**Background**

A consumer brand sells kits and spares for small model aircraft, boats and cars. It needs an analog hobby servo motor in the 17 g class, made under contract and sold in its own bag. The servo moves a control surface or steering link to the angle that a radio receiver commands. Volume is 200,000 a year.

The maker is a contract firm for small electromechanical goods. It has a toolroom, presses, moulding, die casting, turning, milling, small-gear cutting and circuit assembly, and the usual suppliers of motors, sensors, wire and fasteners.

**Goals**

- Stall torque 0.226 N m at 4.8 V and 0.285 N m at 6 V.
- 60° in 0.14 s at 6 V, unloaded (429°/s).
- Hold 0.7 kg for long periods on a link 11.5 mm from the output axis.
- Turn 90° for pulses of 1 to 2 ms, and 180° for wider pulses.
- Free play at the horn no more than 3° when new.
- A link can leave toward any side of the servo.

**Constraints**

- Fits a 1.5 mm tray with a cut-out of 29 x 14 mm. Two screws 35 mm apart pass through rubber bushes made for 4.5 mm holes.
- At most 45 mm long over the mountings, 22 mm deep below the tray and 19 mm high above it, horn included.
- At most 20 g with lead and horn.
- Supply 4.8 to 6 V from the receiver, at most 4.3 W at stall.
- Lead at least 160 mm long, for a three-way receiver header: 0.64 mm square posts at 2.54 mm, supply in the middle.
- Used at 0 to 45 °C in damp air, with vibration. No immersion.
- Must survive a stall of a few seconds.
- Ex-works cost below US$2.40, with tooling written off over the first year.

The designer's answer:

**What the link asks of the motor**

The held load is 0.7 × 9.81 × 0.0115 = 0.079 N m, about a quarter of stall. Stall therefore sizes the teeth, and the held load sizes heat and wear.

I take a bought N20 brushed motor: 12,800 rpm, 3 mN m and 0.72 A at stall on 6 V. A coreless motor would answer faster but works against the price. With 0.9 efficiency per mesh over four meshes, and 0.4 ohm lost in bridge and lead, torque needs a ratio of at least 150 at 4.8 V and 152 at 6 V. Speed allows no more than 12,800 / 71.5 = 179. I settle on 34/7 × 40/10 × 24/7 × 20/8 = 167. Eleven teeth on the first gear's pinion instead of ten would give 151, and 0.284 N m at 6 V, a hair short of 0.285.

Three meshes would need about 5.5:1 each. An eight-tooth last pinion of module 0.5 would then drive a wheel over 22 mm across, in a case that is 11.1 mm wide inside. Four meshes average 3.6:1, and the output wheel comes to 11.0 mm over its tips.

**Fitting it through the cut-out**

The body is 28 x 13.3 mm. A motor lying down would need a crown gear, set accurately along its axis, and would take 15 mm of the 25.8 mm inside length before its pinion. Standing up it takes 12 mm and allows spur gears throughout. The potentiometer, 9 mm across, stands beside it directly under the output, so it reads the output angle with no gear between.

The gears share three axes. The first and third turn on a middle pin, 7.2 mm from the output. The second turns on a pin almost over the motor, 0.25 mm from its axis. That pin cannot pass through the motor's pinion, so it stands on the roof of a hollow boss that covers the pinion. The second gear is a bell over this boss.

The third gear's pinion points up, into a round bulge of the cover. Turned over, its 10.4 mm wheel would have to fit that bulge, which is 5.8 mm across inside. The cover follows the gears: low over the motor, 3.1 mm higher over the output wheel.

A two-part case would load gears and motor from the same side, or need a separate deck. I use three parts, with the deck moulded into the middle one, so that gears go in from above and motor, potentiometer and board from below. Four long screws from underneath clamp all three. The mounting tabs belong to the top cover, which also holds the output bearing, so most of the link's side load reaches the tray without crossing a seam.

**Teeth that must stand a stall**

With nothing lost in bridge and lead, the motor can put about 0.33 N m on the output. At the output wheel's 5 mm pitch radius that is 66 N, on a face 3.5 mm wide. Metal gears would carry it easily, but the price points to moulded ones. The second and output gears are PA6-GF30 and the third is PBT-GF30, so in the last two meshes unlike plastics run together. I estimate peak root stresses of 106 to 129 MPa there with one pair of teeth carrying, still to be tested. Damp PA6-GF30 breaks at about 115 MPa and PBT-GF30 at about 135 MPa, so there is little or no reserve, even before fatigue. Before release these two meshes need wider faces, for which the brief leaves 2.4 mm of height, or metal gears. The first gear sees only 13 mN m but turns fastest, so it is acetal.

The motor pinion is brass. It has only 0.31 mm of metal between root and bore and is pressed on a knurled shaft, where plastic would creep or split. It is module 0.3, our finest hob.

Each mesh has 0.05 mm of backlash. Nylon swells in damp air: 0.4% on a 5 mm radius takes 0.02 mm. Runout and centre distance of the moulded parts have still to be set against the 0.03 mm left. The cost is play. The last mesh and the 0.1 mm journal clearance give 0.15 / 5 rad, or 1.7°, and the earlier meshes and pins bring it to about 2.5°.

**Holding the output straight**

The output gear runs in a bush in the cover, and its stem sits on the potentiometer's shaft, backed by a bore in the deck. At stall, with the link at 11.5 mm, tooth and link forces can add to about 97 N at the bush. Over 6 x 1.4 mm, the bore less its lead-in, that is 12 MPa, and under the held load 2.8 MPa. Acetal yields at about 65 MPa, so a flanged acetal bush bears the stall; its creep and wear are to be tested. A ball bearing would reduce play but cost more.

A fin on the output gear meets the ends of a track in the deck at 100° each way. The potentiometer's track covers 120° each way, which leaves room to turn its body 15° to set neutral. At the stop, 0.33 N m at a mean lever of 2.96 mm is 111 N on 4.0 mm², or 28 MPa on the ABS, which yields at about 40 MPa. The blow of a running motor comes on top and must be worked out.

The horn has four arms on a 25-tooth spline. Its arms clear the highest point of the cover by 3 mm.

**Making 200,000 a year**

Case, plastic gears, bush, horn and grommet are injection moulded. The case parts are ABS with walls of about 1.1 mm and 0.55° of draft, 3° where steel shuts on steel. One core forms the cover's pin sockets and bush seat, which keeps them in line. Each idler is fed by a ring gate round its bore, so no weld line crosses the teeth, and the face above has a counterbore for the gate mark. Gear bores and press fits are closer than general moulding tolerance, so their core pins are lapped to size after the first shots.

Bought in are the motor, potentiometer, ground steel pins, screws, thrust washer, foam pads, and the plug with its 180 mm lead.

**Board and wires**

The board lies between the potentiometer and the floor. Comparators set the command pulse against the potentiometer, and four MOSFETs drive the motor. A microcontroller would add firmware to a product sold as analog. Five inner wires, about 20 mm long, let the board be soldered beside the open case and then folded in. A soft grommet grips the lead where it leaves the end wall.

**Putting it together**

Pins, potentiometer and motor are pressed or screwed into the middle case. The case then stands upright while washer and gears 1, 2 and 3 drop in and the output gear is pressed onto the potentiometer's shaft. The cover comes down on a 3.2 mm guide lip, which engages before the pins reach their sockets. With the case turned over, the board is soldered and neutral is set at 1.5 ms. Grommet, bottom cover and screws follow, then the horn. For a gear change, the horn and four screws come off and the top cover pulls off its pins.

**Check against the brief**

- Stall torque: 0.25 N m at 4.8 V and 0.31 N m at 6 V, each about 10% above target. The efficiency is assumed, so both are to be tested.
- Speed: 12,800 / 167 = 77 rpm, or 0.13 s for 60° once running. Start-up and the drag of the gears are to be tested.
- Held load: 0.17 A and about 0.25 W of heat in the winding. Temperature is to be tested.
- Travel: 200° between stops, met mechanically. Pulse scaling and overshoot are to be tested on the board.
- Free play: about 2.5°, to be tested.
- Link toward any side: met by the four arms.
- Cut-out and mounting: met. The body is 28 x 13.3 mm, the cut-out 29 x 14 mm, and it goes in tipped, lead end first. The holes are 4.5 mm at 35 mm.
- Size: met, at 40 mm over the tabs (limit 45), 18.9 mm below the tray (22) and 16.6 mm above (19).
- Mass: about 17 g by estimate, to be weighed.
- Stall power: 6² / 8.73 = 4.1 W, close under the 4.3 W allowed. The 0.4 ohm is assumed and windings vary, so stall current is to be measured on several motors.
- Lead and plug: met, with 180 mm against 160 mm, and three ways at 2.54 mm for 0.64 mm posts, supply in the middle.
- Damp, temperature and vibration: to be tested. There are no gaskets.
- Stall for a few seconds: to be tested. This is the weak spot. There is no clutch, current limit or thermal cut-out, and repeated hard stalls will end the gears' life. This need stays open until the last two meshes are strengthened.
- Cost: not costed. Plastic gears, plain bearings and a stock motor serve it. Parts, labour and tooling must still be added up against US$2.40 before the moulds are ordered.

design.py (build123d, millimetres) builds the pieces and their assembly, and ends with product, the parts list, where each made piece names the folder of its shop programs. Its other words: bodies: what moves as one, the first standing still; joins: how the copies of a body hold; joints: a tree, each at 0 in the pose drawn; stops: copies that meet at the end of a range; couples: gears, screws, belts and cables; cables: drawn only; order: each copy with the way it comes from, and how far; show: about six seconds of the product at work; yearly: how many are made in a year; spec: the ratings, loads, sizes and flows of such a product; drives: what moves each axis; tools: tool points with their payload. Part 1 of 2:

FILE: design.py
"""Analog mini servo, 17 g class: three-part case, four spur meshes, can motor, potentiometer, board and four-arm horn."""

import math

from build123d import *


# ---- Case. Its three parts share one datum: heights count from the underside of the bottom cover.
LENGTH, WIDTH, CORNER_R = 28, 13.3, 1
LOWER_SEAM, UPPER_SEAM, LOW_TOP, HIGH_TOP = 5.9, 18.9, 26.1, 29.2
EDGE_R, SMALL_EDGE_R, TAB_EDGE_R, RELIEF_EDGE_R, BLEND_R = 0.6, 0.35, 0.25, 0.2, 0.2
DRAFT, SHUT_OFF_DRAFT = 0.55, 3
WALL, FLOOR, RIB, INSIDE_R, ROOM_CORNER_R = 1.1, 1, 0.9, 0.3, 0.45
LOW_CEILING, HIGH_CEILING = 24.9, 28.1
DECK_UNDER, DECK_TOP = 16.8, 17.8
LIP_WALL, LIP_H, LIP_PLAY = 1.15, 0.5, 0.04
GUIDE_H, GUIDE_DRAFT = 3.2, 1  # round the output the lip stands high, and guides the cover before the pins enter it
LIP_GAP, GEAR_WELL_W = 8, 10.8
LEAD_IN, BLIND_LEAD_IN, CHAMFER = 0.2, 0.3, 0.1
TIGHT, PIN_TIGHT, SEAT_PLAY = 0.02, 0.015, 0.02  # on the diameter: a push fit in plastic, that of the gear pins, and a seat that only locates
BULGE_R, CAP_D, CAP_TOP = 4, 3, 30.2
PANEL_X, PANEL_L, PANEL_W, PANEL_DEPTH = -8.7, 5.8, 10, 0.25
DIMPLE_D, DIMPLE_DEPTH, PIP_D = 2, 0.3, 0.8
TAB_SPAN, TAB_T, MOUNT_PITCH, MOUNT_D, MOUNT_SLOT = 40, 1.6, 35, 4.5, 2.2
GUSSET_L, GUSSET_H, GUSSET_W, GUSSET_Y = 3, 1.2, 1.1, 5.9
RELIEF_X, RELIEF_Y, RELIEF_H, FOOT_CORNER_R = 10.9, 3.65, 1.1, 0.8
SCREW_X, SCREW_Y = 12.3, 5
POST_R, TOP_POST_R, SCREW_CLEAR_D, SCREW_PILOT_D = 1.85, 1.6, 1.6, 1.1

# ---- Axes, all upright on the centre line
OUTPUT_X = 6.6
OUTPUT_CENTRES = 7.2
MOTOR_CENTRES, SECOND_CENTRES = 6.15, 6.4
MIDDLE_X = OUTPUT_X - OUTPUT_CENTRES
MOTOR_X, SECOND_X = MIDDLE_X - MOTOR_CENTRES, MIDDLE_X - SECOND_CENTRES
SWING = 100  # each way from the centre to the stops; pulses of 1 to 2 ms ask for 45, the widest for 90

# ---- Gear train from the motor on, 167:1 in all: module, teeth of pinion and wheel, their profile shifts, pressure angle, root play in modules
MESH_1 = (0.3, 7, 34, 0.45, -0.45, 20, 0.3)
MESH_2 = (0.25, 10, 40, 0.6, 0.05, 20, 0.35)
MESH_3 = (0.4, 7, 24, 0.45, 0.11, 20, 0.25)
MESH_4 = (0.5, 8, 20, 0.4, 0.04, 20, 0.25)
PINION_ADDENDUM, WHEEL_ADDENDUM = 0.85, 0.95  # in modules; short tips keep their land
# Play of each mesh, the idlers, the journal and the stem, dry as moulded. The nylon gears swell into it, and the bush closes as it is pressed in.
BACKLASH, PIN_PLAY, RUNNING_PLAY, STEM_PLAY = 0.05, 0.02, 0.1, 0.08  # the moulds' core pins are lapped to these fits after the first shots
GAP, END_PLAY, OUTPUT_FLOAT, WHEEL_GAP = 0.05, 0.1, 0.15, 0.25  # between thrust faces, over the pins, over the output gear, and between wheels that overlap
GATE_LAND, GATE_MARK_W, GATE_MARK_H = 0.25, 0.35, 0.35  # the ring gate round each idler's bore, and the room for its mark in the thrust face above
MIDDLE_PIN_D, MIDDLE_PIN_Z, MIDDLE_PIN_L, MIDDLE_SEAT_TOP = 1.2, DECK_UNDER, 12.9, 18.6  # pressed through the deck onto the cross wall
SECOND_PIN_D, SECOND_PIN_Z, SECOND_PIN_L = 1, 19.35, 5.95  # pressed into the tower's roof
PIN_BOSS_D = 3
PINION_Z, PINION_L, PINION_BORE = 17.5, 1.3, 1
TOWER_R, TOWER_ROOM_R, TOWER_CEILING, TOWER_TOP = 2.6, 1.7, 19, 20.4  # hollow boss over the pinion
TOWER_FOOT_R, TOWER_FOOT_H, GEAR_ROOM_R = 3.1, 0.6, 5.35
GEAR_1_Z, GEAR_1_FACE, GEAR_1_HUB_D, GEAR_1_HUB_H, GEAR_1_H = 17.95, 0.8, 4.8, 1.4, 3.55
GEAR_2_FACE, GEAR_2_H, BELL_R = 1.65, 4.25, 2.75
GEAR_3_FACE, GEAR_3_H, GEAR_3_HUB_R, GEAR_3_RIM_R, GEAR_3_WEB = 2.2, 5.9, 1.7, 3.3, 1.3
GEAR_2_Z, GEAR_3_Z = GEAR_1_Z + GEAR_1_HUB_H + WHEEL_GAP, GEAR_1_Z + GEAR_1_H + GAP
WASHER_Z, WASHER_D, WASHER_BORE, WASHER_T = 14.3, 3.5, 2.2, 0.3  # thrust washer
STEM_Z, STEM_D = WASHER_Z + WASHER_T, 3.5  # the output gear's stem is pushed onto the potentiometer's shaft; a bore of the deck backs it up
WHEEL_Z, WHEEL_FACE, WHEEL_ROOM_R = 23.95, 3.5, 5.75
BUSH_D, BUSH_FLANGE_D, BUSH_TIGHT = 7.7, 8.7, 0.03  # upper plain bearing, pressed into the cover up to its flange
BUSH_Z = WHEEL_Z + WHEEL_FACE + OUTPUT_FLOAT
WHEEL_HUB_R, WHEEL_RIM_R, WHEEL_WEB = 1.85, 3.2, 1.6
STOP_R, STOP_W, STOP_Z, TRACK_FLOOR, STEP_X = 4.2, 2, 16, 15.8, 3.7  # a fin on the stem swings in a track of the deck
JOURNAL_D = 6
SPLINE_TEETH, SPLINE_D, SPLINE_ROOT_D, SPLINE_TOP = 25, 5.9, 5.4, 33  # the 25T radio-control spline

# ---- Horn
HORN_Z, HORN_ANGLE, HUB_D = 30.1, -31, 7.7
ARM_Z, ARM_T, ARM_REACH, ARM_TIP_R, ARM_TAPER, ARM_BLEND_R = 33.2, 1.7, 13.3, 1.7, 10, 2
RIM_D, RIM_TOP, WELL_D, WELL_FLOOR_D, WELL_FLOOR = 8, 35.5, 7, 6.4, 34
ARM_EDGE_R, RIM_EDGE_R, ROOT_R = 0.3, 0.18, 0.25
LINK_HOLES, LINK_HOLE_D = (6.5, 9, 11.5), 1
HORN_CLEAR_D, HORN_PILOT_D, GATE_ROOM_D = 2.8, 2.2, 4.4

# ---- Thread-forming screws: thread, length, head diameter, head height, height of the head's rim, span of the cross recess
CASE_SCREW = (1.4, 22, 2.5, 1.1, 0.75, 1.3)
HORN_SCREW = (2.6, 8, 5.6, 1.4, 0.4, 2.8)
POT_SCREW = (1.4, 4, 2.8, 1.1, 0.6, 1.3)
HORN_SCREW_ANGLE = 17

# ---- Motor, size N20
MOTOR_D, MOTOR_FLATS, MOTOR_L = 12, 10, 15
KNURL_D, KNURL_W, KNURL_RIDGES = 1.1, 0.12, 4  # the ridges on its 1 mm shaft bite into the pinion's drilled bore
MOTOR_SHAFT_D = PINION_BORE + 0.01
MOTOR_BUSH_D, MOTOR_BUSH_H, MOTOR_TAG_Y, MOTOR_TAG_H, MOTOR_PLAY = 4, 0.6, 3.3, 0.6, 0.03
MOTOR_POCKET_PLAY, MOTOR_END_PLAY, MOTOR_RIB_X, CROSS_WALL = 0.13, 0.2, 2, 1.25
MOTOR_GRIP = 0.04  # at the deck four drafted ribs stand so far into its flats
PAD_X, PAD_L, PAD_W, PAD_T = 4.2, 2.5, 4, 1.2  # two foam pads, squeezed by a third, press it against the deck
MOTOR_FRONT_T, MOTOR_CAP_T, TAG_T, MOTOR_TAG_W, UNIT_PLAY = 1, 1.5, 0.3, 1.4, 0.02
ARMATURE_Z, ARMATURE_D, ARMATURE_L, POLE_GAP, MAGNET_BORE, COMMUTATOR_D = -2, 7.6, 8.5, 0.8, 8, 2.4
MOTOR_REAR = DECK_UNDER - MOTOR_L

# ---- Potentiometer
POT_Z, POT_D, POT_H, POT_BUSH_D, POT_BUSH_H = 13.4, 9, 3.2, 3, 0.85
POT_SHAFT_D, POT_SHAFT_FLAT, POT_SHAFT_L = 2, 0.5, 6
POT_SCREW_R, POT_SCREW_ANGLE, POT_BOSS_R = 6.1, 139, 1.55
POT_LUG_R, POT_LUG_ARC, POT_LUG_T = 5.35, 44, 0.6  # the screw's head clamps this lug, so the body can be turned 15 degrees each way to set neutral
POT_TAG_Y, POT_TAG_PITCH, POT_TAG_W, POT_TAG_H = -2.6, 1.4, 0.9, 1
POT_TAGS = [(-k * POT_TAG_PITCH, POT_TAG_Y) for k in range(3)]
POT_WALL, WIPER_D, WIPER_H, WIPER_FLOAT = 0.8, 6.8, 1.3, 0.15

# ---- Board, with its holes for the lead, the potentiometer's wires and the motor's wires
BOARD_Z, BOARD_T, BOARD_FROM, BOARD_PLAY, BOARD_R = 6.8, 0.8, -0.5, 0.2, 0.3
LEDGE_L, LEDGE_Y, TONGUE_Y, TONGUE_PLAY = 1.2, 4.75, 4.3, 0.1
HOLE_ROW_X, LEAD_PITCH, POT_HOLE_Y = 8.7, 1.6, 4.3
LEAD_HOLES = [(HOLE_ROW_X, k * LEAD_PITCH) for k in (-1, 0, 1)]
POT_HOLES = [(OUTPUT_X + x, POT_HOLE_Y) for x, _ in POT_TAGS]
MOTOR_HOLES = [(HOLE_ROW_X, k * MOTOR_TAG_Y) for k in (-1, 1)]
NOTCH_L, NOTCH_DEPTH, NOTCH_R = 4.6, 0.6, 0.5  # the potentiometer's wires pass the board's edge here
WIRE_BEND_R, WIRE_LOOP_Z = 2, 2.3
LEAD_HOLE_D, WIRE_HOLE_D, WIRE_D = 0.8, 0.6, 0.55

# ---- Grommet and lead
LEAD_Z, CORE_D = 4.1, 1.1
FLANGE_W, FLANGE_H, FLANGE_T, SLEEVE_W, SLEEVE_H, SLEEVE_L, SLEEVE_R = 6.2, 4.2, 1.1, 5.2, 2.7, 3.4, 1.2
NECK_W, NECK_H = 5, 2 * (LOWER_SEAM - LEAD_Z)  # the notch in the bottom cover
GRIP = 0.2  # the neck stands so far into each seat, and the slot is so much smaller than the lead

# ---- Plug of the JR pattern, three ways at 2.54 for 0.64 square posts; the 180 mm lead lies in a loop before it
PLUG_L, PLUG_W, PLUG_H, PLUG_PITCH, PLUG_NOSE = 14, 7.9, 2.6, 2.54, 1
CONTACT_L, CONTACT_W, CRIMP_L, POST_W, LANCE_AT = 11.5, 1.6, 4, 0.64, 6
LOOP_X, LOOP_Y, LOOP_OUTER_R, LOOP_INNER_R = 81, -2.7, 26, 13
PLUG_X, PLUG_Y = LOOP_X - LOOP_INNER_R, 25  # its rear face; it points to -y
CONTACT_Y = PLUG_Y - (PLUG_L - PLUG_NOSE - CONTACT_L)

UP = (Align.CENTER, Align.CENTER, Align.MIN)
DOWN = (Align.CENTER, Align.CENTER, Align.MAX)
CORNERS = [(sx, sy) for sx in (-1, 1) for sy in (-1, 1)]
SCREWS = [(sx * SCREW_X, sy * SCREW_Y) for sx, sy in CORNERS]
POST_X = SCREW_X - POST_R
ROOM_X, ROOM_Y = LENGTH / 2 - WALL, WIDTH / 2 - WALL
POT_SCREW_AT = (OUTPUT_X + POT_SCREW_R * math.cos(math.radians(POT_SCREW_ANGLE)), POT_SCREW_R * math.sin(math.radians(POT_SCREW_ANGLE)))


def level(z):
    return Plane.XY.offset(z)


def polar(radius, degrees):
    return radius * math.cos(math.radians(degrees)), radius * math.sin(math.radians(degrees))


def top_edges(shape):
    return shape.edges().group_by(Axis.Z)[-1]


def bottom_edges(shape):
    return shape.edges().group_by(Axis.Z)[0]


def flat_edges(shape, z):
    return shape.edges().filter_by(lambda e: all(abs((e @ t).Z - z) < 0.001 for t in (0, 0.5, 1)))


def prism(plan, z0, z1, angle=DRAFT, edge_r=0.0):
    """A plan raised from height z0 to z1, above or below. It narrows toward z1 by its draft, and may be rounded there."""
    with BuildPart(level(z0)) as placed:
        for face in plan.faces():
            with BuildPart(mode=Mode.PRIVATE) as solid:
                extrude(face, abs(z1 - z0), dir=(0, 0, z1 - z0))
                if angle:
                    draft([f for f in solid.faces() if abs(f.normal_at().Z) < 0.5], Plane((0, 0, 0), z_dir=(0, 0, z1 - z0)), angle)
                if edge_r:
                    fillet(top_edges(solid) if z1 > z0 else bottom_edges(solid), edge_r)
            add(solid.part)
    return placed.part


def round_boss(x, d, z0, z1, edge_r, angle=DRAFT):
    """A drafted boss on the centre line, d at its root z0, rounded at its free end z1."""
    height = abs(z1 - z0)
    with BuildPart() as boss:
        with Locations(Location((x, 0, z0), (0 if z1 > z0 else 180, 0, 0))):
            Cone(d / 2, d / 2 - height * math.tan(math.radians(angle)), height, align=UP)
        fillet(top_edges(boss) if z1 > z0 else bottom_edges(boss), edge_r)
    return boss.part


def footprint(x0=-LENGTH / 2, x1=LENGTH / 2):
    """The outside of the case in plan, or a part of its length."""
    with BuildSketch() as plan:
        with Locations(((x0 + x1) / 2, 0)):
            RectangleRounded(x1 - x0, WIDTH, CORNER_R)
    return plan.sketch


def bore(d, depth, lead_in=LEAD_IN):
    """The cutter for a hole that goes down from its origin, with a lead-in at the mouth."""
    with BuildPart() as cutter:
        Cylinder(d / 2, depth, align=DOWN)
        Cone(d / 2, d / 2 + lead_in, lead_in, align=DOWN)
    return cutter.part


def relieved_bore(d, depth):
    """The same, with a counterbore in which the gate mark of the neighbouring idler turns freely."""
    with BuildPart() as cutter:
        add(bore(d + 2 * GATE_MARK_W, GATE_MARK_H, CHAMFER))
        with Locations((0, 0, -GATE_MARK_H)):
            add(bore(d, depth - GATE_MARK_H))
    return cutter.part


def corner_blocks(x, y, radius):
    """All that lies beyond x and y toward the four corners, rounded on the inside."""
    with BuildSketch() as plan:
        with Locations([(sx * (x + WIDTH / 2), sy * (y + WIDTH / 2)) for sx, sy in CORNERS]):
            RectangleRounded(WIDTH, WIDTH, radius)
    return plan.sketch


def room(post_r, inset=0.0, from_x=None, corner_r=ROOM_CORNER_R):
    """The inside of the case in plan: a rectangle less the four screw posts."""
    reach = post_r + inset
    with BuildSketch() as plan:
        Rectangle(2 * (ROOM_X - inset), 2 * (ROOM_Y - inset))
        add(corner_blocks(SCREW_X - reach, SCREW_Y - reach, reach), mode=Mode.SUBTRACT)
        if from_x is not None:
            with Locations((from_x, 0)):
                Rectangle(LENGTH, WIDTH, align=(Align.MIN, Align.CENTER), mode=Mode.INTERSECT)
        fillet([v for v in plan.vertices() if abs(v.Y) > ROOM_Y - inset - 0.01 or abs(v.X) > ROOM_X - inset - 0.01], corner_r)
    return plan.sketch


def patches(*spans):
    """Rectangles (x0, x1, y0, y1) in plan."""
    with BuildSketch() as plan:
        for x0, x1, y0, y1 in spans:
            with Locations(((x0 + x1) / 2, (y0 + y1) / 2)):
                Rectangle(abs(x1 - x0), abs(y1 - y0))
    return plan.sketch


def both_sides(x0, x1, y0, y1):
    return (x0, x1, y0, y1), (x0, x1, -y0, -y1)


def teeth(z, module, count, shift, pressure_angle, addendum, dedendum, gap_at_left):
    """An involute outline whose roots are one arc, tangent to both flanks: a tooth points to +x, or a gap to -x."""
    alpha, pitch_r = math.radians(pressure_angle), module * count / 2
    base_r, tip_r, root_r = pitch_r * math.cos(alpha), pitch_r + module * (addendum + shift), pitch_r - module * (dedendum - shift)
    thickness = math.pi / 2 + 2 * shift * math.tan(alpha) - BACKLASH / module / 2

    def roll(r):
        return math.acos(base_r / max(r, base_r))

    def half_angle(r):
        return math.degrees(thickness / count + math.tan(alpha) - alpha - math.tan(roll(r)) + roll(r))

    def arc_floor(r):
        """How deep the arc reaches that leaves the flanks at radius r."""
        half_gap = math.pi / count - math.radians(half_angle(r))
        return r * math.cos(half_gap) - r * math.sin(half_gap) * math.tan(math.pi / 4 - (half_gap + roll(r)) / 2)

    foot_r = root_r
    while arc_floor(foot_r) < root_r:
        foot_r += 0.001
    start_r = base_r if foot_r < base_r - 0.02 else foot_r
    flank = [(r, half_angle(r)) for r in (start_r, 0.6 * start_r + 0.4 * tip_r, tip_r)]
    step, foot = 360 / count, half_angle(start_r)
    with BuildSketch(level(z)) as plan:
        with BuildLine():
            for k in range(count):
                at = k * step + (180 + step / 2 if gap_at_left else 0)
                for side in (-1, 1):
                    ThreePointArc([polar(r, at + side * a) for r, a in flank])
                    if start_r > foot_r:
                        Line(polar(foot_r, at + side * foot), polar(start_r, at + side * foot))
                ThreePointArc(polar(tip_r, at - flank[-1][1]), polar(tip_r, at), polar(tip_r, at + flank[-1][1]))
                ThreePointArc(polar(foot_r, at + foot), polar(root_r, at + step / 2), polar(foot_r, at + step - foot))
        make_face()
    return plan.sketch


def pinion_teeth(z, mesh, gap_at_left=False):
    module, count, _, shift, _, pressure_angle, root_play = mesh
    return teeth(z, module, count, shift, pressure_angle, PINION_ADDENDUM, WHEEL_ADDENDUM + root_play, gap_at_left)


def wheel_teeth(z, mesh, gap_at_left=False):
    module, _, count, _, shift, pressure_angle, root_play = mesh
    return teeth(z, module, count, shift, pressure_angle, WHEEL_ADDENDUM, PINION_ADDENDUM + root_play, gap_at_left)


def spline(z, play=0.0, turn=0.0):
    """The serration of output shaft and horn."""
    step = 360 / SPLINE_TEETH
    tooth = [(SPLINE_ROOT_D, -0.38), (SPLINE_D, -0.14), (SPLINE_D, 0.14), (SPLINE_ROOT_D, 0.38)]
    with BuildSketch(level(z)) as plan:
        Polygon([polar(d / 2 + play, turn + (k + part) * step) for k in range(SPLINE_TEETH) for d, part in tooth], align=None)
    return plan.sketch


def flatted_shaft(z, play=0.0):
    """The potentiometer's shaft in plan, its flat toward -x."""
    with BuildSketch(level(z)) as plan:
        Circle(POT_SHAFT_D / 2 + play)
        with Locations((-POT_SHAFT_FLAT - play, 0)):
            Rectangle(POT_SHAFT_D, 2 * POT_SHAFT_D, align=(Align.MAX, Align.CENTER), mode=Mode.SUBTRACT)
    return plan.sketch


def motor_outline(x=0.0, play=0.0):
    with BuildSketch() as plan:
        with Locations((x, 0)):
            Circle(MOTOR_D / 2 + play)
            Rectangle(2 * MOTOR_D, MOTOR_FLATS + 2 * play, mode=Mode.INTERSECT)
    return plan.sketch


def mounting_tabs():
    """Both tabs as one plate, each with a slotted hole for a rubber bush."""
    with BuildPart() as tabs:
        with BuildSketch(level(UPPER_SEAM)):
            RectangleRounded(TAB_SPAN, WIDTH, CORNER_R)
        extrude(amount=TAB_T, taper=DRAFT)
        with BuildSketch(level(UPPER_SEAM)):
            with GridLocations(MOUNT_PITCH, 0, 2, 1):
                Circle(MOUNT_D / 2)
            with GridLocations(TAB_SPAN, 0, 2, 1):
                Rectangle(TAB_SPAN - MOUNT_PITCH, MOUNT_SLOT)
        extrude(amount=TAB_T, mode=Mode.SUBTRACT)
        fillet(top_edges(tabs), TAB_EDGE_R)
    return tabs.part


def gussets():
    """The sloping ribs along both edges of both tabs."""
    tab_top, toe = UPPER_SEAM + TAB_T, LENGTH / 2 + GUSSET_L
    slope, heel, sunk = GUSSET_H / GUSSET_L, ROOM_X, 0.5
    with BuildPart() as ribs:
        with BuildSketch(Plane.XZ.offset(-GUSSET_Y)):
            Polygon((heel, tab_top - sunk), (toe + sunk / slope, tab_top - sunk), (heel, tab_top + slope * (toe - heel)), align=None)
        extrude(amount=GUSSET_W / 2, both=True)
        fillet(ribs.edges().sort_by(SortBy.LENGTH)[-2:], TAB_EDGE_R)
        mirror(about=Plane.XZ)
        mirror(about=Plane.YZ)
    return ribs.part


def make_top_cover():
    second_boss_z, middle_boss_z = GEAR_2_Z + GEAR_2_H + GAP, GEAR_3_Z + GEAR_3_H + GAP
    panel_z = LOW_TOP - PANEL_DEPTH
    with BuildPart() as cover:
        # Skin: low step, raised half over the output wheel, bulge over the last pinion, cap over the middle pin
        add(prism(footprint(x1=OUTPUT_X), UPPER_SEAM, LOW_TOP, edge_r=EDGE_R))
        add(prism(footprint(x0=MIDDLE_X), UPPER_SEAM, HIGH_TOP, edge_r=EDGE_R))
        add(round_boss(MIDDLE_X, 2 * BULGE_R, LOW_TOP, HIGH_TOP, SMALL_EDGE_R))
        add(round_boss(MIDDLE_X, CAP_D, HIGH_TOP, CAP_TOP, SMALL_EDGE_R))
        add(mounting_tabs())
        add(gussets())
        # Blends at the foot of cap and bulge, and at the root of each tab
        for z, reach in ((HIGH_TOP, CAP_D), (LOW_TOP, BULGE_R + 2 * BLEND_R)):
            fillet([e for e in flat_edges(cover, z) if (e @ 0.5 - Vector(MIDDLE_X, 0, z)).length < reach], BLEND_R)
        fillet([e for e in flat_edges(cover, UPPER_SEAM + TAB_T).filter_by(Axis.Y) if abs(e.center().Y) < GAP], BLEND_R)
        # Label panel with its dimple and pip
        with BuildSketch(level(LOW_TOP)):
            with Locations((PANEL_X, 0)):
                RectangleRounded(PANEL_L, PANEL_W, INSIDE_R)
        extrude(amount=-PANEL_DEPTH, taper=10, mode=Mode.SUBTRACT)
        with Locations((PANEL_X, 0, panel_z - DIMPLE_DEPTH)):
            Cone(DIMPLE_D / 2 - DIMPLE_DEPTH, DIMPLE_D / 2, DIMPLE_DEPTH, align=UP, mode=Mode.SUBTRACT)
            Cone(PIP_D / 2, PIP_D / 2 - 0.1, DIMPLE_DEPTH, align=UP)
        # Gear room
        add(prism(room(TOP_POST_R), UPPER_SEAM, LOW_CEILING, edge_r=INSIDE_R), mode=Mode.SUBTRACT)
        add(prism(room(TOP_POST_R, from_x=MIDDLE_X + WALL), UPPER_SEAM, HIGH_CEILING, edge_r=INSIDE_R), mode=Mode.SUBTRACT)
        add(round_boss(MIDDLE_X, 2 * (BULGE_R - WALL), LOW_CEILING, HIGH_CEILING, INSIDE_R), mode=Mode.SUBTRACT)
        add(round_boss(OUTPUT_X, 2 * WHEEL_ROOM_R, UPPER_SEAM, HIGH_CEILING, INSIDE_R), mode=Mode.SUBTRACT)
        # Pin bosses, and the pad that keeps the wall even under the dimple
        add(round_boss(SECOND_X, PIN_BOSS_D, LOW_CEILING, second_boss_z, LEAD_IN))
        add(round_boss(MIDDLE_X, PIN_BOSS_D, HIGH_CEILING, middle_boss_z, LEAD_IN))
        add(round_boss(PANEL_X, DIMPLE_D, LOW_CEILING, LOW_CEILING - DIMPLE_DEPTH, LEAD_IN))
        # Sockets that grip the pins' ends, and so keep the cover on until it is screwed down
        for x, d, mouth, tip in ((SECOND_X, SECOND_PIN_D, second_boss_z, SECOND_PIN_Z + SECOND_PIN_L), (MIDDLE_X, MIDDLE_PIN_D, middle_boss_z, MIDDLE_PIN_Z + MIDDLE_PIN_L)):
            with Locations(Location((x, 0, mouth), (180, 0, 0))):
                add(relieved_bore(d - TIGHT / 2, tip + END_PLAY - mouth), mode=Mode.SUBTRACT)
        # Seat of the bush
        with Locations(Location((OUTPUT_X, 0, HIGH_CEILING), (180, 0, 0))):
            add(bore(BUSH_D - BUSH_TIGHT, HIGH_TOP - HIGH_CEILING, CHAMFER), mode=Mode.SUBTRACT)
        # Pilot holes of the case screws, cored up to the ceiling
        for x, y in SCREWS:
            with Locations(Location((x, y, UPPER_SEAM), (180, 0, 0))):
                add(bore(SCREW_PILOT_D, (LOW_CEILING if x < 0 else HIGH_CEILING) - UPPER_SEAM), mode=Mode.SUBTRACT)
    return cover.part


def tower():
    """The boss over the motor's pinion, whose roof carries the second pin. It is cut back on one side, so that gear 1 drops straight into mesh."""
    with BuildPart() as boss:
        with BuildSketch(level(DECK_TOP)):
            with Locations((SECOND_X, 0)):
                Circle(TOWER_R)
        extrude(amount=TOWER_TOP - DECK_TOP, taper=SHUT_OFF_DRAFT)
        add(round_boss(SECOND_X, 2 * TOWER_FOOT_R, DECK_TOP, DECK_TOP + TOWER_FOOT_H, LEAD_IN))
        add(round_boss(MIDDLE_X, 2 * GEAR_ROOM_R, TOWER_TOP, DECK_TOP - WALL, LEAD_IN), mode=Mode.SUBTRACT)
    return boss.part


def pinion_room():
    """The hollow of that boss; it is cored through the deck."""
    return round_boss(MOTOR_X, 2 * TOWER_ROOM_R, DECK_UNDER, TOWER_CEILING, CHAMFER, SHUT_OFF_DRAFT)


def stop_track(margin=0.0):
    """In plan, where the output gear's fin swings; its two straight ends are the stops."""
    face = STOP_W / 2 + margin
    apex = OUTPUT_X - face / math.sin(math.radians(SWING))
    dx, dy = polar(WIDTH, SWING)
    with BuildSketch() as plan:
        Polygon((apex, 0), (apex + dx, -dy), (LENGTH, -dy), (LENGTH, dy), (apex + dx, dy), align=None)
        add(room(TOP_POST_R, LIP_PLAY + LIP_WALL - margin), mode=Mode.INTERSECT)
    return plan.sketch


def make_middle_case():
    guide_top, wall_y, wall_x = UPPER_SEAM + GUIDE_H, ROOM_Y + WALL / 3, ROOM_X + WALL / 3
    gap_from, gap_to = MIDDLE_X - LIP_GAP / 2, MIDDLE_X + LIP_GAP / 2
    ledge_z, motor_r = BOARD_Z + BOARD_T + BOARD_PLAY, MOTOR_D / 2 + MOTOR_PLAY
    with BuildPart() as case:
        add(prism(footprint(), LOWER_SEAM, UPPER_SEAM))
        add(prism(room(POST_R), LOWER_SEAM, DECK_UNDER, edge_r=INSIDE_R), mode=Mode.SUBTRACT)
        # Lip that locates the top cover: low at the motor's end, broken beside gear 1, high and rounded at the output. Gear well
        add(prism(room(TOP_POST_R, LIP_PLAY), UPPER_SEAM, UPPER_SEAM + LIP_H, GUIDE_DRAFT))
        add(prism(patches((gap_from, LENGTH, -WIDTH, WIDTH)), guide_top, UPPER_SEAM, 0), mode=Mode.SUBTRACT)
        add(prism(room(TOP_POST_R, LIP_PLAY, gap_to), UPPER_SEAM, guide_top, GUIDE_DRAFT, BLIND_LEAD_IN))
        add(prism(room(TOP_POST_R, LIP_PLAY + LIP_WALL), DECK_TOP, guide_top, -DRAFT), mode=Mode.SUBTRACT)
        add(prism(patches((gap_from, gap_to, -GEAR_WELL_W / 2, GEAR_WELL_W / 2)), UPPER_SEAM, DECK_TOP, 0), mode=Mode.SUBTRACT)
        # Hollow boss over the pinion, with the tight seat of the motor's bush below
        add(tower())
        add(pinion_room(), mode=Mode.SUBTRACT)
        with Locations(Location((MOTOR_X, 0, DECK_UNDER), (180, 0, 0))):
            add(bore(MOTOR_BUSH_D - TIGHT, MOTOR_BUSH_H + GAP), mode=Mode.SUBTRACT)
        # Motor pocket: cut into two posts, closed by a cross wall that is also a ledge for the board, with ribs that grip the flats
        add(prism(motor_outline(MOTOR_X, MOTOR_POCKET_PLAY), LOWER_SEAM, DECK_UNDER), mode=Mode.SUBTRACT)
        cross_wall = (MOTOR_X + motor_r, MOTOR_X + motor_r + CROSS_WALL, -wall_y, wall_y)
        ledges = both_sides(POST_X - LEDGE_L, POST_X + WALL / 3, LEDGE_Y, wall_y)
        can_ribs = [rib for x in (MOTOR_X - MOTOR_RIB_X, MOTOR_X + MOTOR_RIB_X) for rib in both_sides(x - RIB / 2, x + RIB / 2, MOTOR_FLATS / 2 - MOTOR_GRIP, wall_y)]
        add(prism(patches(cross_wall, *ledges, *can_ribs), DECK_UNDER, ledge_z))
        # Step of the deck with the stop track, and the well for stem and thrust washer; its underside and four ribs seat the potentiometer
        well_d = STEM_D + STEM_PLAY
        add(prism(patches((STEP_X, wall_x, -wall_y, wall_y)), DECK_UNDER, TRACK_FLOOR - WALL))
        add(round_boss(OUTPUT_X, well_d + 2 * WALL, DECK_UNDER, POT_Z, LEAD_IN))
        add(prism(patches((OUTPUT_X - WALL / 2, OUTPUT_X + WALL / 2, -wall_y, wall_y), (MIDDLE_X + WALL / 2, wall_x, -WALL / 2, WALL / 2)), DECK_UNDER, POT_Z))
        add(prism(stop_track(), DECK_TOP, TRACK_FLOOR), mode=Mode.SUBTRACT)
        with Locations((OUTPUT_X, 0, TRACK_FLOOR)):
            Cylinder(well_d / 2 + BLIND_LEAD_IN, DECK_TOP - TRACK_FLOOR, align=UP, mode=Mode.SUBTRACT)
            add(bore(well_d, TRACK_FLOOR - WASHER_Z, BLIND_LEAD_IN), mode=Mode.SUBTRACT)
        with Locations(Location((OUTPUT_X, 0, POT_Z), (180, 0, 0))):
            add(bore(POT_BUSH_D + SEAT_PLAY, WASHER_Z - POT_Z), mode=Mode.SUBTRACT)
        # Boss of the middle pin, which stands up into gear 1 and is its thrust face, and both pin seats
        add(round_boss(MIDDLE_X, PIN_BOSS_D, DECK_TOP, MIDDLE_SEAT_TOP, LEAD_IN))
        for x, d, mouth, floor in ((MIDDLE_X, MIDDLE_PIN_D, MIDDLE_SEAT_TOP, MIDDLE_PIN_Z), (SECOND_X, SECOND_PIN_D, TOWER_TOP, SECOND_PIN_Z)):
            with Locations((x, 0, mouth)):
                add(bore(d - PIN_TIGHT, mouth - floor, CHAMFER), mode=Mode.SUBTRACT)
        # Boss for the potentiometer's screw, in the corner of side wall and cross wall; its root runs on into the step of the deck
        lug_z, boss_x, boss_y = POT_Z - POT_H + POT_LUG_T, MIDDLE_X + WALL / 2, POT_SCREW_AT[1] - POT_BOSS_R
        with BuildSketch(mode=Mode.PRIVATE) as boss:
            add(patches((boss_x, POT_SCREW_AT[0] + POT_BOSS_R, boss_y, wall_y)))
            fillet(boss.vertices().group_by(Axis.Y)[0].sort_by(Axis.X)[-1], POT_BOSS_R)
        add(prism(boss.sketch, DECK_UNDER, lug_z))
        add(prism(patches((boss_x, STEP_X + WALL / 3, boss_y, wall_y)), DECK_UNDER, TRACK_FLOOR - WALL))
        with Locations(Location((*POT_SCREW_AT, lug_z), (180, 0, 0))):
            add(bore(SCREW_PILOT_D, DECK_UNDER - lug_z, CHAMFER), mode=Mode.SUBTRACT)
        # Clearance holes of the case screws, cored from both ends
        half = (UPPER_SEAM - LOWER_SEAM) / 2
        with Locations([Location((x, y, LOWER_SEAM + half), (flip, 0, 0)) for x, y in SCREWS for flip in (0, 180)]):
            Cone(SCREW_CLEAR_D / 2, SCREW_CLEAR_D / 2 + half * math.tan(math.radians(DRAFT)), half, align=UP, mode=Mode.SUBTRACT)
    return case.part


def neck(x0, x1, above, below=0.0, lean=0.0):
    """The notch for the grommet from x0 to x1 about the lead's axis, made higher above and below; its sides may lean in from the seam down."""
    with BuildPart() as part:
        with Locations(((x0 + x1) / 2, 0, -NECK_H / 2 - below)):
            Box(x1 - x0, NECK_W, NECK_H + above + below, align=UP)
        if lean:
            draft(part.faces().filter_by(Axis.Y), Plane((0, 0, NECK_H / 2), z_dir=(0, 0, -1)), lean)
        fillet(part.edges().filter_by(Axis.X).group_by(Axis.Z)[0], EDGE_R)
    return part.part


def foot():
    """The underside of the bottom cover in plan."""
    with BuildSketch() as plan:
        add(footprint())
        add(corner_blocks(RELIEF_X, RELIEF_Y, SCREW_X - RELIEF_X), mode=Mode.SUBTRACT)
        fillet([v for v in plan.vertices() if abs(v.X) > ROOM_X or abs(v.Y) > ROOM_Y], FOOT_CORNER_R)
    return plan.sketch


def make_bottom_cover():
    wall_y, tongue_y, tongue_x = ROOM_Y + WALL / 3, ROOM_Y - TONGUE_PLAY, POST_X - TONGUE_PLAY
    with BuildPart() as cover:
        # Upper part, then the foot, whose corners are relieved for the screw heads
        add(prism(footprint(), LOWER_SEAM, RELIEF_H, edge_r=RELIEF_EDGE_R))
        add(prism(foot(), LOWER_SEAM, 0, edge_r=EDGE_R))
        # Room, kept one wall away from the reliefs
        add(prism(room(POST_R), LOWER_SEAM, RELIEF_H + WALL), mode=Mode.SUBTRACT)
        with BuildSketch(mode=Mode.PRIVATE) as floor:
            Rectangle(2 * (ROOM_X - LEAD_IN), 2 * (RELIEF_Y - WALL))
            Rectangle(2 * (RELIEF_X - WALL), 2 * (ROOM_Y - LEAD_IN))
            fillet(floor.vertices(), ROOM_CORNER_R)
        add(prism(floor.sketch, RELIEF_H + WALL, FLOOR, edge_r=INSIDE_R), mode=Mode.SUBTRACT)
        add(prism(motor_outline(MOTOR_X, MOTOR_POCKET_PLAY), LOWER_SEAM, MOTOR_REAR - MOTOR_END_PLAY), mode=Mode.SUBTRACT)
        # Four ribs that run on as tongues: they locate the middle case and shut the board in under its ledges
        grow = (LOWER_SEAM - FLOOR) * math.tan(math.radians(DRAFT))
        for x0, x1 in ((tongue_x - LEDGE_L, tongue_x), (BOARD_FROM, BOARD_FROM + LEDGE_L)):
            add(prism(patches(*both_sides(x0 - grow - LEAD_IN, x1 + grow + LEAD_IN, TONGUE_Y, wall_y)), FLOOR, LOWER_SEAM))
            add(prism(patches(*both_sides(x0, x1, TONGUE_Y + grow, tongue_y)), LOWER_SEAM, BOARD_Z))
        # Notch for the grommet, whose sides lean since the mould's halves shut along them, and the screw holes
        with Locations((0, 0, LEAD_Z)):
            add(neck(ROOM_X - LEAD_IN, LENGTH / 2 + WALL, WALL, lean=SHUT_OFF_DRAFT), mode=Mode.SUBTRACT)
        with Locations([(x, y, RELIEF_H) for x, y in SCREWS]):
            height = LOWER_SEAM - RELIEF_H
            Cone(SCREW_CLEAR_D / 2, SCREW_CLEAR_D / 2 + height * math.tan(math.radians(DRAFT)), height, align=UP, mode=Mode.SUBTRACT)
    return cover.part


def make_motor_pinion():
    with BuildPart() as pinion:
        extrude(pinion_teeth(0, MESH_1), PINION_L)
        with Locations((0, 0, PINION_L)):
            add(bore(PINION_BORE, PINION_L, CHAMFER), mode=Mode.SUBTRACT)
    return pinion.part


def make_gear_1():  # its hub is a cup over the deck's pin boss
    hollow = MIDDLE_SEAT_TOP + GAP - GEAR_1_Z
    with BuildPart() as gear:
        extrude(wheel_teeth(0, MESH_1, gap_at_left=True), GEAR_1_FACE)
        add(round_boss(0, GEAR_1_HUB_D, GEAR_1_FACE, GEAR_1_HUB_H, LEAD_IN))
        extrude(pinion_teeth(GEAR_1_HUB_H, MESH_2, gap_at_left=True), GEAR_1_H - GEAR_1_HUB_H)
        add(round_boss(0, PIN_BOSS_D + 2 * LEAD_IN, 0, hollow, LEAD_IN, SHUT_OFF_DRAFT), mode=Mode.SUBTRACT)
        with Locations(Location((0, 0, hollow), (180, 0, 0))):
            add(bore(MIDDLE_PIN_D + PIN_PLAY, GEAR_1_H - hollow), mode=Mode.SUBTRACT)
    return gear.part


def make_gear_2():  # a bell that sits over the deck's hollow boss
    hollow = TOWER_TOP + GAP - GEAR_2_Z
    with BuildPart() as gear:
        extrude(wheel_teeth(0, MESH_2), GEAR_2_FACE)
        extrude(pinion_teeth(GEAR_2_FACE, MESH_3), GEAR_2_H - GEAR_2_FACE)
        add(round_boss(0, 2 * BELL_R, 0, hollow, LEAD_IN, SHUT_OFF_DRAFT), mode=Mode.SUBTRACT)
        with Locations(Location((0, 0, hollow), (180, 0, 0))):
            add(bore(SECOND_PIN_D + PIN_PLAY, GEAR_2_H - hollow), mode=Mode.SUBTRACT)
    return gear.part


def coring(z, inner_r, outer_r, depth):
    """A drafted ring groove with a rounded floor, cut upward into a wheel's underside."""
    lean = depth * math.tan(math.radians(SHUT_OFF_DRAFT))
    with BuildPart() as groove:
        with BuildSketch(Plane.XZ) as section:
            Polygon((inner_r, z), (outer_r, z), (outer_r - lean, z + depth), (inner_r + lean, z + depth), align=None)
            fillet(section.vertices().group_by(Axis.Y)[-1], INSIDE_R)
        revolve(axis=Axis.Z)
    return groove.part


def make_gear_3():  # its pinion stands up into the cover's bulge
    with BuildPart() as gear:
        extrude(wheel_teeth(0, MESH_3, gap_at_left=True), GEAR_3_FACE)
        extrude(pinion_teeth(GEAR_3_FACE, MESH_4), GEAR_3_H - GEAR_3_FACE)
        add(coring(0, GEAR_3_HUB_R, GEAR_3_RIM_R, GEAR_3_FACE - GEAR_3_WEB), mode=Mode.SUBTRACT)
        with Locations(Location((0, 0, 0), (180, 0, 0))):
            add(relieved_bore(MIDDLE_PIN_D + PIN_PLAY, GEAR_3_H), mode=Mode.SUBTRACT)
    return gear.part


def make_output_gear():
    wheel_z, journal_top, top = WHEEL_Z - STEM_Z, HIGH_TOP - STEM_Z, SPLINE_TOP - STEM_Z
    wheel_top = wheel_z + WHEEL_FACE
    with BuildPart() as gear:
        # Wheel, cored out from below, and its stem down to the deck
        extrude(wheel_teeth(wheel_z, MESH_4, gap_at_left=True), WHEEL_FACE)
        add(coring(wheel_z, WHEEL_HUB_R, WHEEL_RIM_R, WHEEL_FACE - WHEEL_WEB), mode=Mode.SUBTRACT)
        with BuildSketch(Plane.XZ):
            Polygon((0, 0), (STEM_D / 2 - LEAD_IN, 0), (STEM_D / 2, LEAD_IN), (WHEEL_HUB_R, wheel_z), (0, wheel_z), align=None)
        revolve(axis=Axis.Z)
        # Stop fin, from the wheel's web down into the deck's track, where it is STOP_W thick
        root_z = wheel_top - WHEEL_WEB / 2
        with BuildSketch(mode=Mode.PRIVATE) as fin:
            Rectangle(STOP_R, STOP_W + 2 * (root_z + STEM_Z - DECK_TOP) * math.tan(math.radians(DRAFT)), align=(Align.MIN, Align.CENTER))
            Circle(STOP_R, mode=Mode.INTERSECT)
        add(prism(fin.sketch, root_z, STOP_Z - STEM_Z))
        # Journal, and the spline with its end chamfered
        with Locations((0, 0, wheel_top)):
            Cylinder(JOURNAL_D / 2, journal_top - wheel_top, align=UP)
        extrude(spline(journal_top, turn=HORN_ANGLE), top - journal_top)
        with BuildSketch(Plane.XZ):
            Polygon((SPLINE_ROOT_D / 2 - 0.1, top), (JOURNAL_D / 2, top), (JOURNAL_D / 2, top - 0.4), align=None)
        revolve(axis=Axis.Z, mode=Mode.SUBTRACT)
        # Pilot hole of the horn screw, and the keyed pocket, which is tight on the potentiometer's shaft and its flat
        with Locations((0, 0, top)):
            add(bore(HORN_PILOT_D, HORN_SCREW[1], 0.3), mode=Mode.SUBTRACT)
        extrude(flatted_shaft(0, -TIGHT / 2), POT_Z + POT_SHAFT_L + 0.5 - STEM_Z, mode=Mode.SUBTRACT)
        Cone(POT_SHAFT_D / 2 + LEAD_IN, POT_SHAFT_FLAT, POT_SHAFT_D / 2 + LEAD_IN - POT_SHAFT_FLAT, align=UP, mode=Mode.SUBTRACT)
    return gear.part


def make_output_bush():  # flush with the cover; its flange takes the output gear's upward thrust
    flange_t, height = HIGH_CEILING - BUSH_Z, HIGH_TOP - BUSH_Z
    with BuildPart() as bush:
        Cylinder(BUSH_D / 2, height, align=UP)
        chamfer(top_edges(bush), CHAMFER)
        Cylinder(BUSH_FLANGE_D / 2, flange_t, align=UP)
        with Locations(Location((0, 0, 0), (180, 0, 0))):
            add(bore(JOURNAL_D + RUNNING_PLAY, height), mode=Mode.SUBTRACT)
    return bush.part


def make_thrust_washer():
    with BuildPart() as washer:
        Cylinder(WASHER_D / 2, WASHER_T, align=UP)
        Cylinder(WASHER_BORE / 2, WASHER_T, align=UP, mode=Mode.SUBTRACT)
    return washer.part


def make_horn():
    arm_z, arm_top, rim_top = ARM_Z - HORN_Z, ARM_Z + ARM_T - HORN_Z, RIM_TOP - HORN_Z
    tip_x, socket = ARM_REACH - ARM_TIP_R, SPLINE_TOP - HORN_Z
    touch_x, touch_y = polar(ARM_TIP_R, 90 - ARM_TAPER)
    root_y = touch_y + (tip_x + touch_x) * math.tan(math.radians(ARM_TAPER))
    with BuildPart() as horn:
        with BuildSketch(level(arm_z)) as arms:
            with PolarLocations(0, 4):
                Polygon((0, -root_y), (tip_x + touch_x, -touch_y), (tip_x + touch_x, touch_y), (0, root_y), align=None)
            with PolarLocations(tip_x, 4):
                Circle(ARM_TIP_R)
            fillet(arms.vertices().sort_by_distance((0, 0, 0))[:4], ARM_BLEND_R)
        extrude(amount=ARM_T)
        fillet(top_edges(horn) + bottom_edges(horn), ARM_EDGE_R)
        add(round_boss(0, HUB_D, arm_z, 0, LEAD_IN))
        # Screw well with its raised rim
        with Locations((0, 0, arm_top)):
            Cylinder(RIM_D / 2, rim_top - arm_top, align=UP)
        with Locations((0, 0, WELL_FLOOR - HORN_Z)):
            Cone(WELL_FLOOR_D / 2, WELL_D / 2, RIM_TOP - WELL_FLOOR, align=UP, mode=Mode.SUBTRACT)
        fillet(top_edges(horn), RIM_EDGE_R)
        roots = [e for e in horn.edges().filter_by(GeomType.CIRCLE) if e.is_closed and arm_z - 0.01 < e.arc_center.Z < arm_top + 0.01]
        fillet(roots, ROOT_R)
        # Splined socket, a push fit, with its lead-in, and room in its roof for the shaft's gate mark
        Cylinder(GATE_ROOM_D / 2, socket + GATE_MARK_H + GAP, align=UP, mode=Mode.SUBTRACT)
        extrude(spline(0, -TIGHT / 2), socket, mode=Mode.SUBTRACT)
        Cone(SPLINE_D / 2 + 0.1, SPLINE_ROOT_D / 2 - 0.05, 0.4, align=UP, mode=Mode.SUBTRACT)
        Cylinder(HORN_CLEAR_D / 2, rim_top, align=UP, mode=Mode.SUBTRACT)
        for radius in LINK_HOLES:
            with PolarLocations(radius, 4):
                Cylinder(LINK_HOLE_D / 2, rim_top, align=UP, mode=Mode.SUBTRACT)
    return horn.part


def make_grommet():
    """About the lead's axis, x = 0 on the case's end wall."""
    with BuildPart() as grommet:
        with BuildSketch(Plane.YZ):
            RectangleRounded(SLEEVE_W, SLEEVE_H, SLEEVE_R)
        extrude(amount=SLEEVE_L, taper=1)
        fillet(grommet.edges().group_by(Axis.X)[-1], EDGE_R)
        with BuildSketch(Plane.YZ, Plane.YZ.offset(-WALL - GAP - FLANGE_T)):
            RectangleRounded(FLANGE_W, FLANGE_H, EDGE_R)
        extrude(amount=FLANGE_T)
        add(neck(-WALL - GAP, 0, GRIP, GRIP))
        with BuildSketch(Plane.YZ):
            SlotOverall(3 * CORE_D - GRIP, CORE_D - GRIP)
        extrude(amount=SLEEVE_L, both=True, mode=Mode.SUBTRACT)
    return grommet.part

def board_outline():
    with BuildSketch() as plan:
        add(room(POST_R, BOARD_PLAY, BOARD_FROM, BOARD_R))
        with Locations((POT_HOLES[1][0], BOARD_PLAY - ROOM_Y)):
            RectangleRounded(NOTCH_L, 2 * NOTCH_DEPTH, NOTCH_R, mode=Mode.SUBTRACT)
    return plan.sketch


def make_board():
    with BuildPart() as board:
        extrude(board_outline(), BOARD_T)
        with Locations(LEAD_HOLES):
            Cylinder(LEAD_HOLE_D / 2, BOARD_T, align=UP, mode=Mode.SUBTRACT)
        with Locations(POT_HOLES + MOTOR_HOLES):
            Cylinder(WIRE_HOLE_D / 2, BOARD_T, align=UP, mode=Mode.SUBTRACT)
    return board.part


def make_motor_can():  # the origin lies in its front face
    with BuildPart() as can:
        extrude(motor_outline(), -MOTOR_L)
        fillet(top_edges(can), 0.4)
        Cylinder(MOTOR_BUSH_D / 2, MOTOR_BUSH_H, align=UP)
        with Locations((0, 0, -MOTOR_L)):
            Cylinder(MOTOR_BUSH_D / 2, MOTOR_BUSH_H, align=DOWN)
            with GridLocations(0, 2 * MOTOR_TAG_Y, 1, 2):
                Box(TAG_T, MOTOR_TAG_W, MOTOR_TAG_H, align=DOWN)
        # Room of the armature between the magnets, and the bores of both bushes
        with Locations((0, 0, -MOTOR_FRONT_T)):
            Cylinder(MAGNET_BORE / 2, MOTOR_L - MOTOR_FRONT_T - MOTOR_CAP_T, align=DOWN, mode=Mode.SUBTRACT)
        with Locations((0, 0, LEAD_IN - MOTOR_L)):
            Cylinder(MOTOR_SHAFT_D / 2 + UNIT_PLAY, MOTOR_L + MOTOR_BUSH_H, align=UP, mode=Mode.SUBTRACT)
    return can.part


def make_motor_rotor():  # shaft with a knurled end, three wound poles and commutator
    shaft_top = PINION_Z + PINION_L - DECK_UNDER
    with BuildPart() as rotor:
        with Locations((0, 0, shaft_top)):
            Cylinder(MOTOR_SHAFT_D / 2, shaft_top + MOTOR_L - LEAD_IN - GAP, align=DOWN)
        chamfer(top_edges(rotor), CHAMFER)
        with BuildSketch(level(shaft_top - LEAD_IN)):
            with PolarLocations((KNURL_D - KNURL_W) / 2, KNURL_RIDGES):
                Circle(KNURL_W / 2)
        extrude(amount=LEAD_IN - PINION_L)
        with BuildSketch(level(ARMATURE_Z)):
            Circle(ARMATURE_D / 2)
            with PolarLocations(ARMATURE_D / 2, 3):
                SlotOverall(ARMATURE_D / 2, POLE_GAP, mode=Mode.SUBTRACT)
        extrude(amount=-ARMATURE_L)
        with Locations((0, 0, -MOTOR_FRONT_T - GAP)):
            Cylinder(COMMUTATOR_D / 2, MOTOR_L - MOTOR_FRONT_T - MOTOR_CAP_T - 2 * GAP, align=DOWN)
    return rotor.part


def make_motor_pad():  # as it is before the cover squeezes it
    with BuildPart() as pad:
        Box(PAD_L, PAD_W, PAD_T, align=UP)
    return pad.part


def make_pot_body():  # the origin lies in its front face
    with BuildPart() as body:
        Cylinder(POT_D / 2, POT_H, align=DOWN)
        Cylinder(POT_BUSH_D / 2, POT_BUSH_H, align=UP)
        chamfer(top_edges(body), CHAMFER)
        with BuildSketch(level(-POT_H)):
            Polygon((0, 0), *(polar(POT_D, POT_SCREW_ANGLE + side * POT_LUG_ARC / 2) for side in (-1, 1)), align=None)
            Circle(POT_LUG_R, mode=Mode.INTERSECT)
        extrude(amount=POT_LUG_T)
        with Locations([(x, y, -POT_H) for x, y in POT_TAGS]):
            Box(POT_TAG_W, TAG_T, POT_TAG_H, align=DOWN)
        # Room of the wiper, and the shaft's bore
        with Locations((0, 0, -POT_WALL)):
            Cylinder(POT_D / 2 - POT_WALL, WIPER_H + 2 * WIPER_FLOAT, align=DOWN, mode=Mode.SUBTRACT)
            Cylinder(POT_SHAFT_D / 2 + UNIT_PLAY, POT_H, align=UP, mode=Mode.SUBTRACT)
    return body.part


def make_pot_shaft():  # flatted shaft with the wiper's carrier
    with BuildPart() as shaft:
        extrude(flatted_shaft(0), POT_SHAFT_L)
        chamfer(top_edges(shaft), LEAD_IN)
        with Locations((0, 0, -POT_WALL - WIPER_FLOAT)):
            Cylinder(POT_SHAFT_D / 2, POT_WALL + WIPER_FLOAT + POT_BUSH_H, align=UP)
            Cylinder(WIPER_D / 2, WIPER_H, align=DOWN)
    return shaft.part


def tapping_screw(d, length, head_d, head_h, rim_h, recess):
    """A thread-forming screw with a domed head and a cross recess."""
    with BuildPart() as screw:
        with BuildSketch(Plane.XZ):
            with BuildLine():
                Polyline((0, head_h), (0, -length), (0.3 * d, -length), (d / 2, 0.4 * d - length), (d / 2, 0), (head_d / 2, 0), (head_d / 2, rim_h))
                TangentArc((0, head_h), (head_d / 2, rim_h), tangent=(1, 0))
            make_face()
        revolve(axis=Axis.Z)
        with BuildSketch(Plane.XZ, Plane.YZ):
            Polygon((-recess / 2, head_h), (-recess / 8, head_h - 0.55 * recess), (recess / 8, head_h - 0.55 * recess), (recess / 2, head_h), align=None)
        extrude(amount=recess / 9, both=True, mode=Mode.SUBTRACT)
        with Locations((0, 0, head_h)):
            Cone(recess / 10, recess / 4, 0.5 * recess, align=DOWN, mode=Mode.SUBTRACT)
    return screw.part


def make_case_screw():
    return tapping_screw(*CASE_SCREW)


def make_horn_screw():
    return tapping_screw(*HORN_SCREW)


def make_pot_screw():
    return tapping_screw(*POT_SCREW)


def gear_pin(d, length):
    with BuildPart() as pin:
        Cylinder(d / 2, length, align=UP)
        chamfer(top_edges(pin) + bottom_edges(pin), CHAMFER)
    return pin.part


def make_middle_pin():
    return gear_pin(MIDDLE_PIN_D, MIDDLE_PIN_L)


def make_second_pin():
    return gear_pin(SECOND_PIN_D, SECOND_PIN_L)


def make_plug_housing():  # the origin lies in its rear face, on the middle way
    with BuildPart() as housing:
        Box(PLUG_L, PLUG_W, PLUG_H, align=(Align.MIN, Align.CENTER, Align.CENTER))
        chamfer(housing.edges().filter_by(Axis.X).group_by(Axis.Z)[0], 0.6)  # the JR key
        with GridLocations(0, PLUG_PITCH, 1, 3):
            Box(PLUG_L - PLUG_NOSE, CONTACT_W + 0.1, CONTACT_W + 0.1, align=(Align.MIN, Align.CENTER, Align.CENTER), mode=Mode.SUBTRACT)
            Box(PLUG_L, 0.9, 0.9, align=(Align.MIN, Align.CENTER, Align.CENTER), mode=Mode.SUBTRACT)
            with Locations((PLUG_L - PLUG_NOSE - CONTACT_L + LANCE_AT - GAP, 0, 0)):
                Box(3, 1.2, PLUG_H, align=(Align.MIN, Align.CENTER, Align.MIN), mode=Mode.SUBTRACT)  # windows for the contacts' lances
    return housing.part


def make_plug_contact():  # crimp barrel, box socket and lance; the origin is the barrel's mouth
    with BuildPart() as contact:
        with BuildSketch(Plane.YZ):
            Circle(CONTACT_W / 2)
            Circle(CORE_D / 2, mode=Mode.SUBTRACT)
        extrude(amount=CRIMP_L)
        with BuildSketch(Plane.YZ.offset(CRIMP_L)):
            Rectangle(CONTACT_W, CONTACT_W)
        extrude(amount=CONTACT_L - CRIMP_L)
        with BuildSketch(Plane.YZ.offset(CONTACT_L)):
            Rectangle(POST_W, POST_W)
        extrude(amount=-6.5, mode=Mode.SUBTRACT)
        with BuildSketch(Plane.XZ):
            Polygon((LANCE_AT, CONTACT_W / 2), (LANCE_AT + 2, CONTACT_W / 2), (LANCE_AT, PLUG_H / 2 - 0.1), align=None)
        extrude(amount=0.4, both=True)
    return contact.part


def lead_core(k):
    """The way of one core, k = -1, 0 or 1, from its hole in the board through the grommet to its contact."""
    hole_x, hole_y = LEAD_HOLES[k + 1]
    y, floor, loop_top = k * CORE_D, CORE_D / 2, LOOP_Y + 2 * LOOP_OUTER_R
    way = [((hole_x, hole_y, BOARD_Z), (0.2, 0, -1)), ((ROOM_X - FLANGE_T, y, LEAD_Z), (1, 0, 0)), ((LENGTH / 2 + SLEEVE_L, y, LEAD_Z), (1, 0, 0)),
           ((22, y - 0.4, 3), (1, -0.12, -0.33)), ((30, y - 1.2, 0.9), (1, -0.06, -0.15)), ((36, y - 1.5, floor), (1, -0.07, 0)), ((52, y + LOOP_Y, floor), (1, 0, 0))]
    for centre_y, radius, angles in ((LOOP_Y + LOOP_OUTER_R, LOOP_OUTER_R, range(-90, 91, 45)), (loop_top - LOOP_INNER_R, LOOP_INNER_R, (135, 180))):
        for angle in angles:
            dx, dy = polar(radius - y, angle)
            way.append(((LOOP_X + dx, centre_y + dy, floor), (*polar(1, angle + 90), 0)))
    way += [((PLUG_X + k * PLUG_PITCH, at, PLUG_H / 2), (0, -1, 0)) for at in (PLUG_Y + 1, CONTACT_Y - CRIMP_L)]
    return [["case", list(point), list(heading)] for point, heading in way]


def motor_wire(k):
    """From a tag of the motor in a bow along the floor, and up to the board: 20 long, so that it reaches the board outside the case."""
    hole_x, y = MOTOR_HOLES[k]
    z = (MOTOR_REAR + FLOOR) / 2
    way = [((x, across, z), (1, 0, 0)) for x, across in ((MOTOR_X + TAG_T / 2, y), (MIDDLE_X - WALL, y), (MIDDLE_X + WIRE_BEND_R + WALL / 2, y / 2), (hole_x - WIRE_BEND_R, y))]
    way += [((hole_x, y, at), (0, 0, 1)) for at in (z + WIRE_BEND_R, BOARD_Z)]
    return [["case", list(point), list(heading)] for point, heading in way]


def pot_wire(k):
    """From a tag of the potentiometer down through the board's notch, and in a loop to its underside: 21 long, of which 16 reach out of the open case."""
    x, hole_y = POT_HOLES[k]
    tag_z, wall_y, low_z = POT_Z - POT_H - POT_TAG_H / 2, NOTCH_DEPTH / 2 + BOARD_PLAY / 2 - ROOM_Y, WIRE_LOOP_Z + WIRE_BEND_R
    way = [(POT_TAG_Y - TAG_T / 2, tag_z, (-1, 0)), (wall_y, BOARD_Z + BOARD_T, (0, -1)), (wall_y, low_z, (0, -1)), (wall_y + WIRE_BEND_R, WIRE_LOOP_Z, (1, 0)),
           (hole_y - WIRE_BEND_R, WIRE_LOOP_Z, (1, 0)), (hole_y, low_z, (0, 1)), (hole_y, BOARD_Z, (0, 1))]
    return [["case", [x, y, z], [0, *heading]] for y, z, heading in way]


if __name__ == "__main__":
    case_screw, pad, contact = make_case_screw(), make_motor_pad(), make_plug_contact()
    assembly = Compound(children=[
        Location() * make_middle_case(),  # Middle case-1
        Location() * make_top_cover(),  # Top cover-1
        Location() * make_bottom_cover(),  # Bottom cover-1
        *[Location((x, y, RELIEF_H), (180, 0, 0)) * case_screw for x, y in SCREWS],  # Case screw
        Location((MOTOR_X, 0, DECK_UNDER)) * make_motor_can(),  # Motor can-1
        Location((MOTOR_X, 0, DECK_UNDER)) * make_motor_rotor(),  # Motor rotor-1
        Location((MOTOR_X, 0, PINION_Z + PINION_L), (180, 0, 0)) * make_motor_pinion(),  # Motor pinion-1
        *[Location((MOTOR_X + side * PAD_X, 0, FLOOR)) * pad for side in (-1, 1)],  # Motor pad
        Location((MIDDLE_X, 0, MIDDLE_PIN_Z)) * make_middle_pin(),  # Middle pin-1
        Location((SECOND_X, 0, SECOND_PIN_Z)) * make_second_pin(),  # Second pin-1
        Location((MIDDLE_X, 0, GEAR_1_Z)) * make_gear_1(),  # First gear-1
        Location((SECOND_X, 0, GEAR_2_Z)) * make_gear_2(),  # Second gear-1
        Location((MIDDLE_X, 0, GEAR_3_Z)) * make_gear_3(),  # Third gear-1
        Location((OUTPUT_X, 0, STEM_Z)) * make_output_gear(),  # Output gear-1
        Location((OUTPUT_X, 0, BUSH_Z)) * make_output_bush(),  # Output bush-1
        Location((OUTPUT_X, 0, WASHER_Z)) * make_thrust_washer(),  # Thrust washer-1
        Location((OUTPUT_X, 0, HORN_Z), (0, 0, HORN_ANGLE)) * make_horn(),  # Horn-1
        Location((OUTPUT_X, 0, WELL_FLOOR), (0, 0, HORN_SCREW_ANGLE)) * make_horn_screw(),  # Horn screw-1
        Location((OUTPUT_X, 0, POT_Z)) * make_pot_body(),  # Potentiometer-1
        Location((OUTPUT_X, 0, POT_Z)) * make_pot_shaft(),  # Potentiometer shaft-1
        Location((*POT_SCREW_AT, POT_Z - POT_H), (180, 0, 0)) * make_pot_screw(),  # Potentiometer screw-1
        Location((0, 0, BOARD_Z)) * make_board(),  # Control board-1
        Location((LENGTH / 2, 0, LEAD_Z)) * make_grommet(),  # Grommet-1
        Location((PLUG_X, PLUG_Y, PLUG_H / 2), (0, 0, -90)) * make_plug_housing(),  # Plug housing-1
        *[Location((PLUG_X + k * PLUG_PITCH, CONTACT_Y, PLUG_H / 2), (0, 0, -90)) * contact for k in (-1, 0, 1)],  # Plug contact
    ])


def bought_screw(sizes, finish, pitch):
    d, length = sizes[:2]
    return {"bought": f"thread-forming screw {d} x {length}, pan head, cross recess", "material": "steel", "finish": finish,
            "threads": [{"male": True, "d": d, "pitch": -pitch, "from": [0, 0, 0], "to": [0, 0, -length]}]}


def bought_pin(d, length):
    return {"bought": f"gear pin {d} x {length}, hardened to 60 HRC and ground to 0.005", "material": "bearing steel 100Cr6", "finish": "steel"}


def hinge(name, body, x):
    return {"name": name, "type": "hinge", "on": "case", "moves": body, "at": [x, 0, UPPER_SEAM], "axis": [0, 0, 1]}


def couple(follows, drive, mesh, pinion, wheel):
    return {"follows": follows, "drive": drive, "ratio": -mesh[2] / mesh[1], "between": [pinion, wheel]}
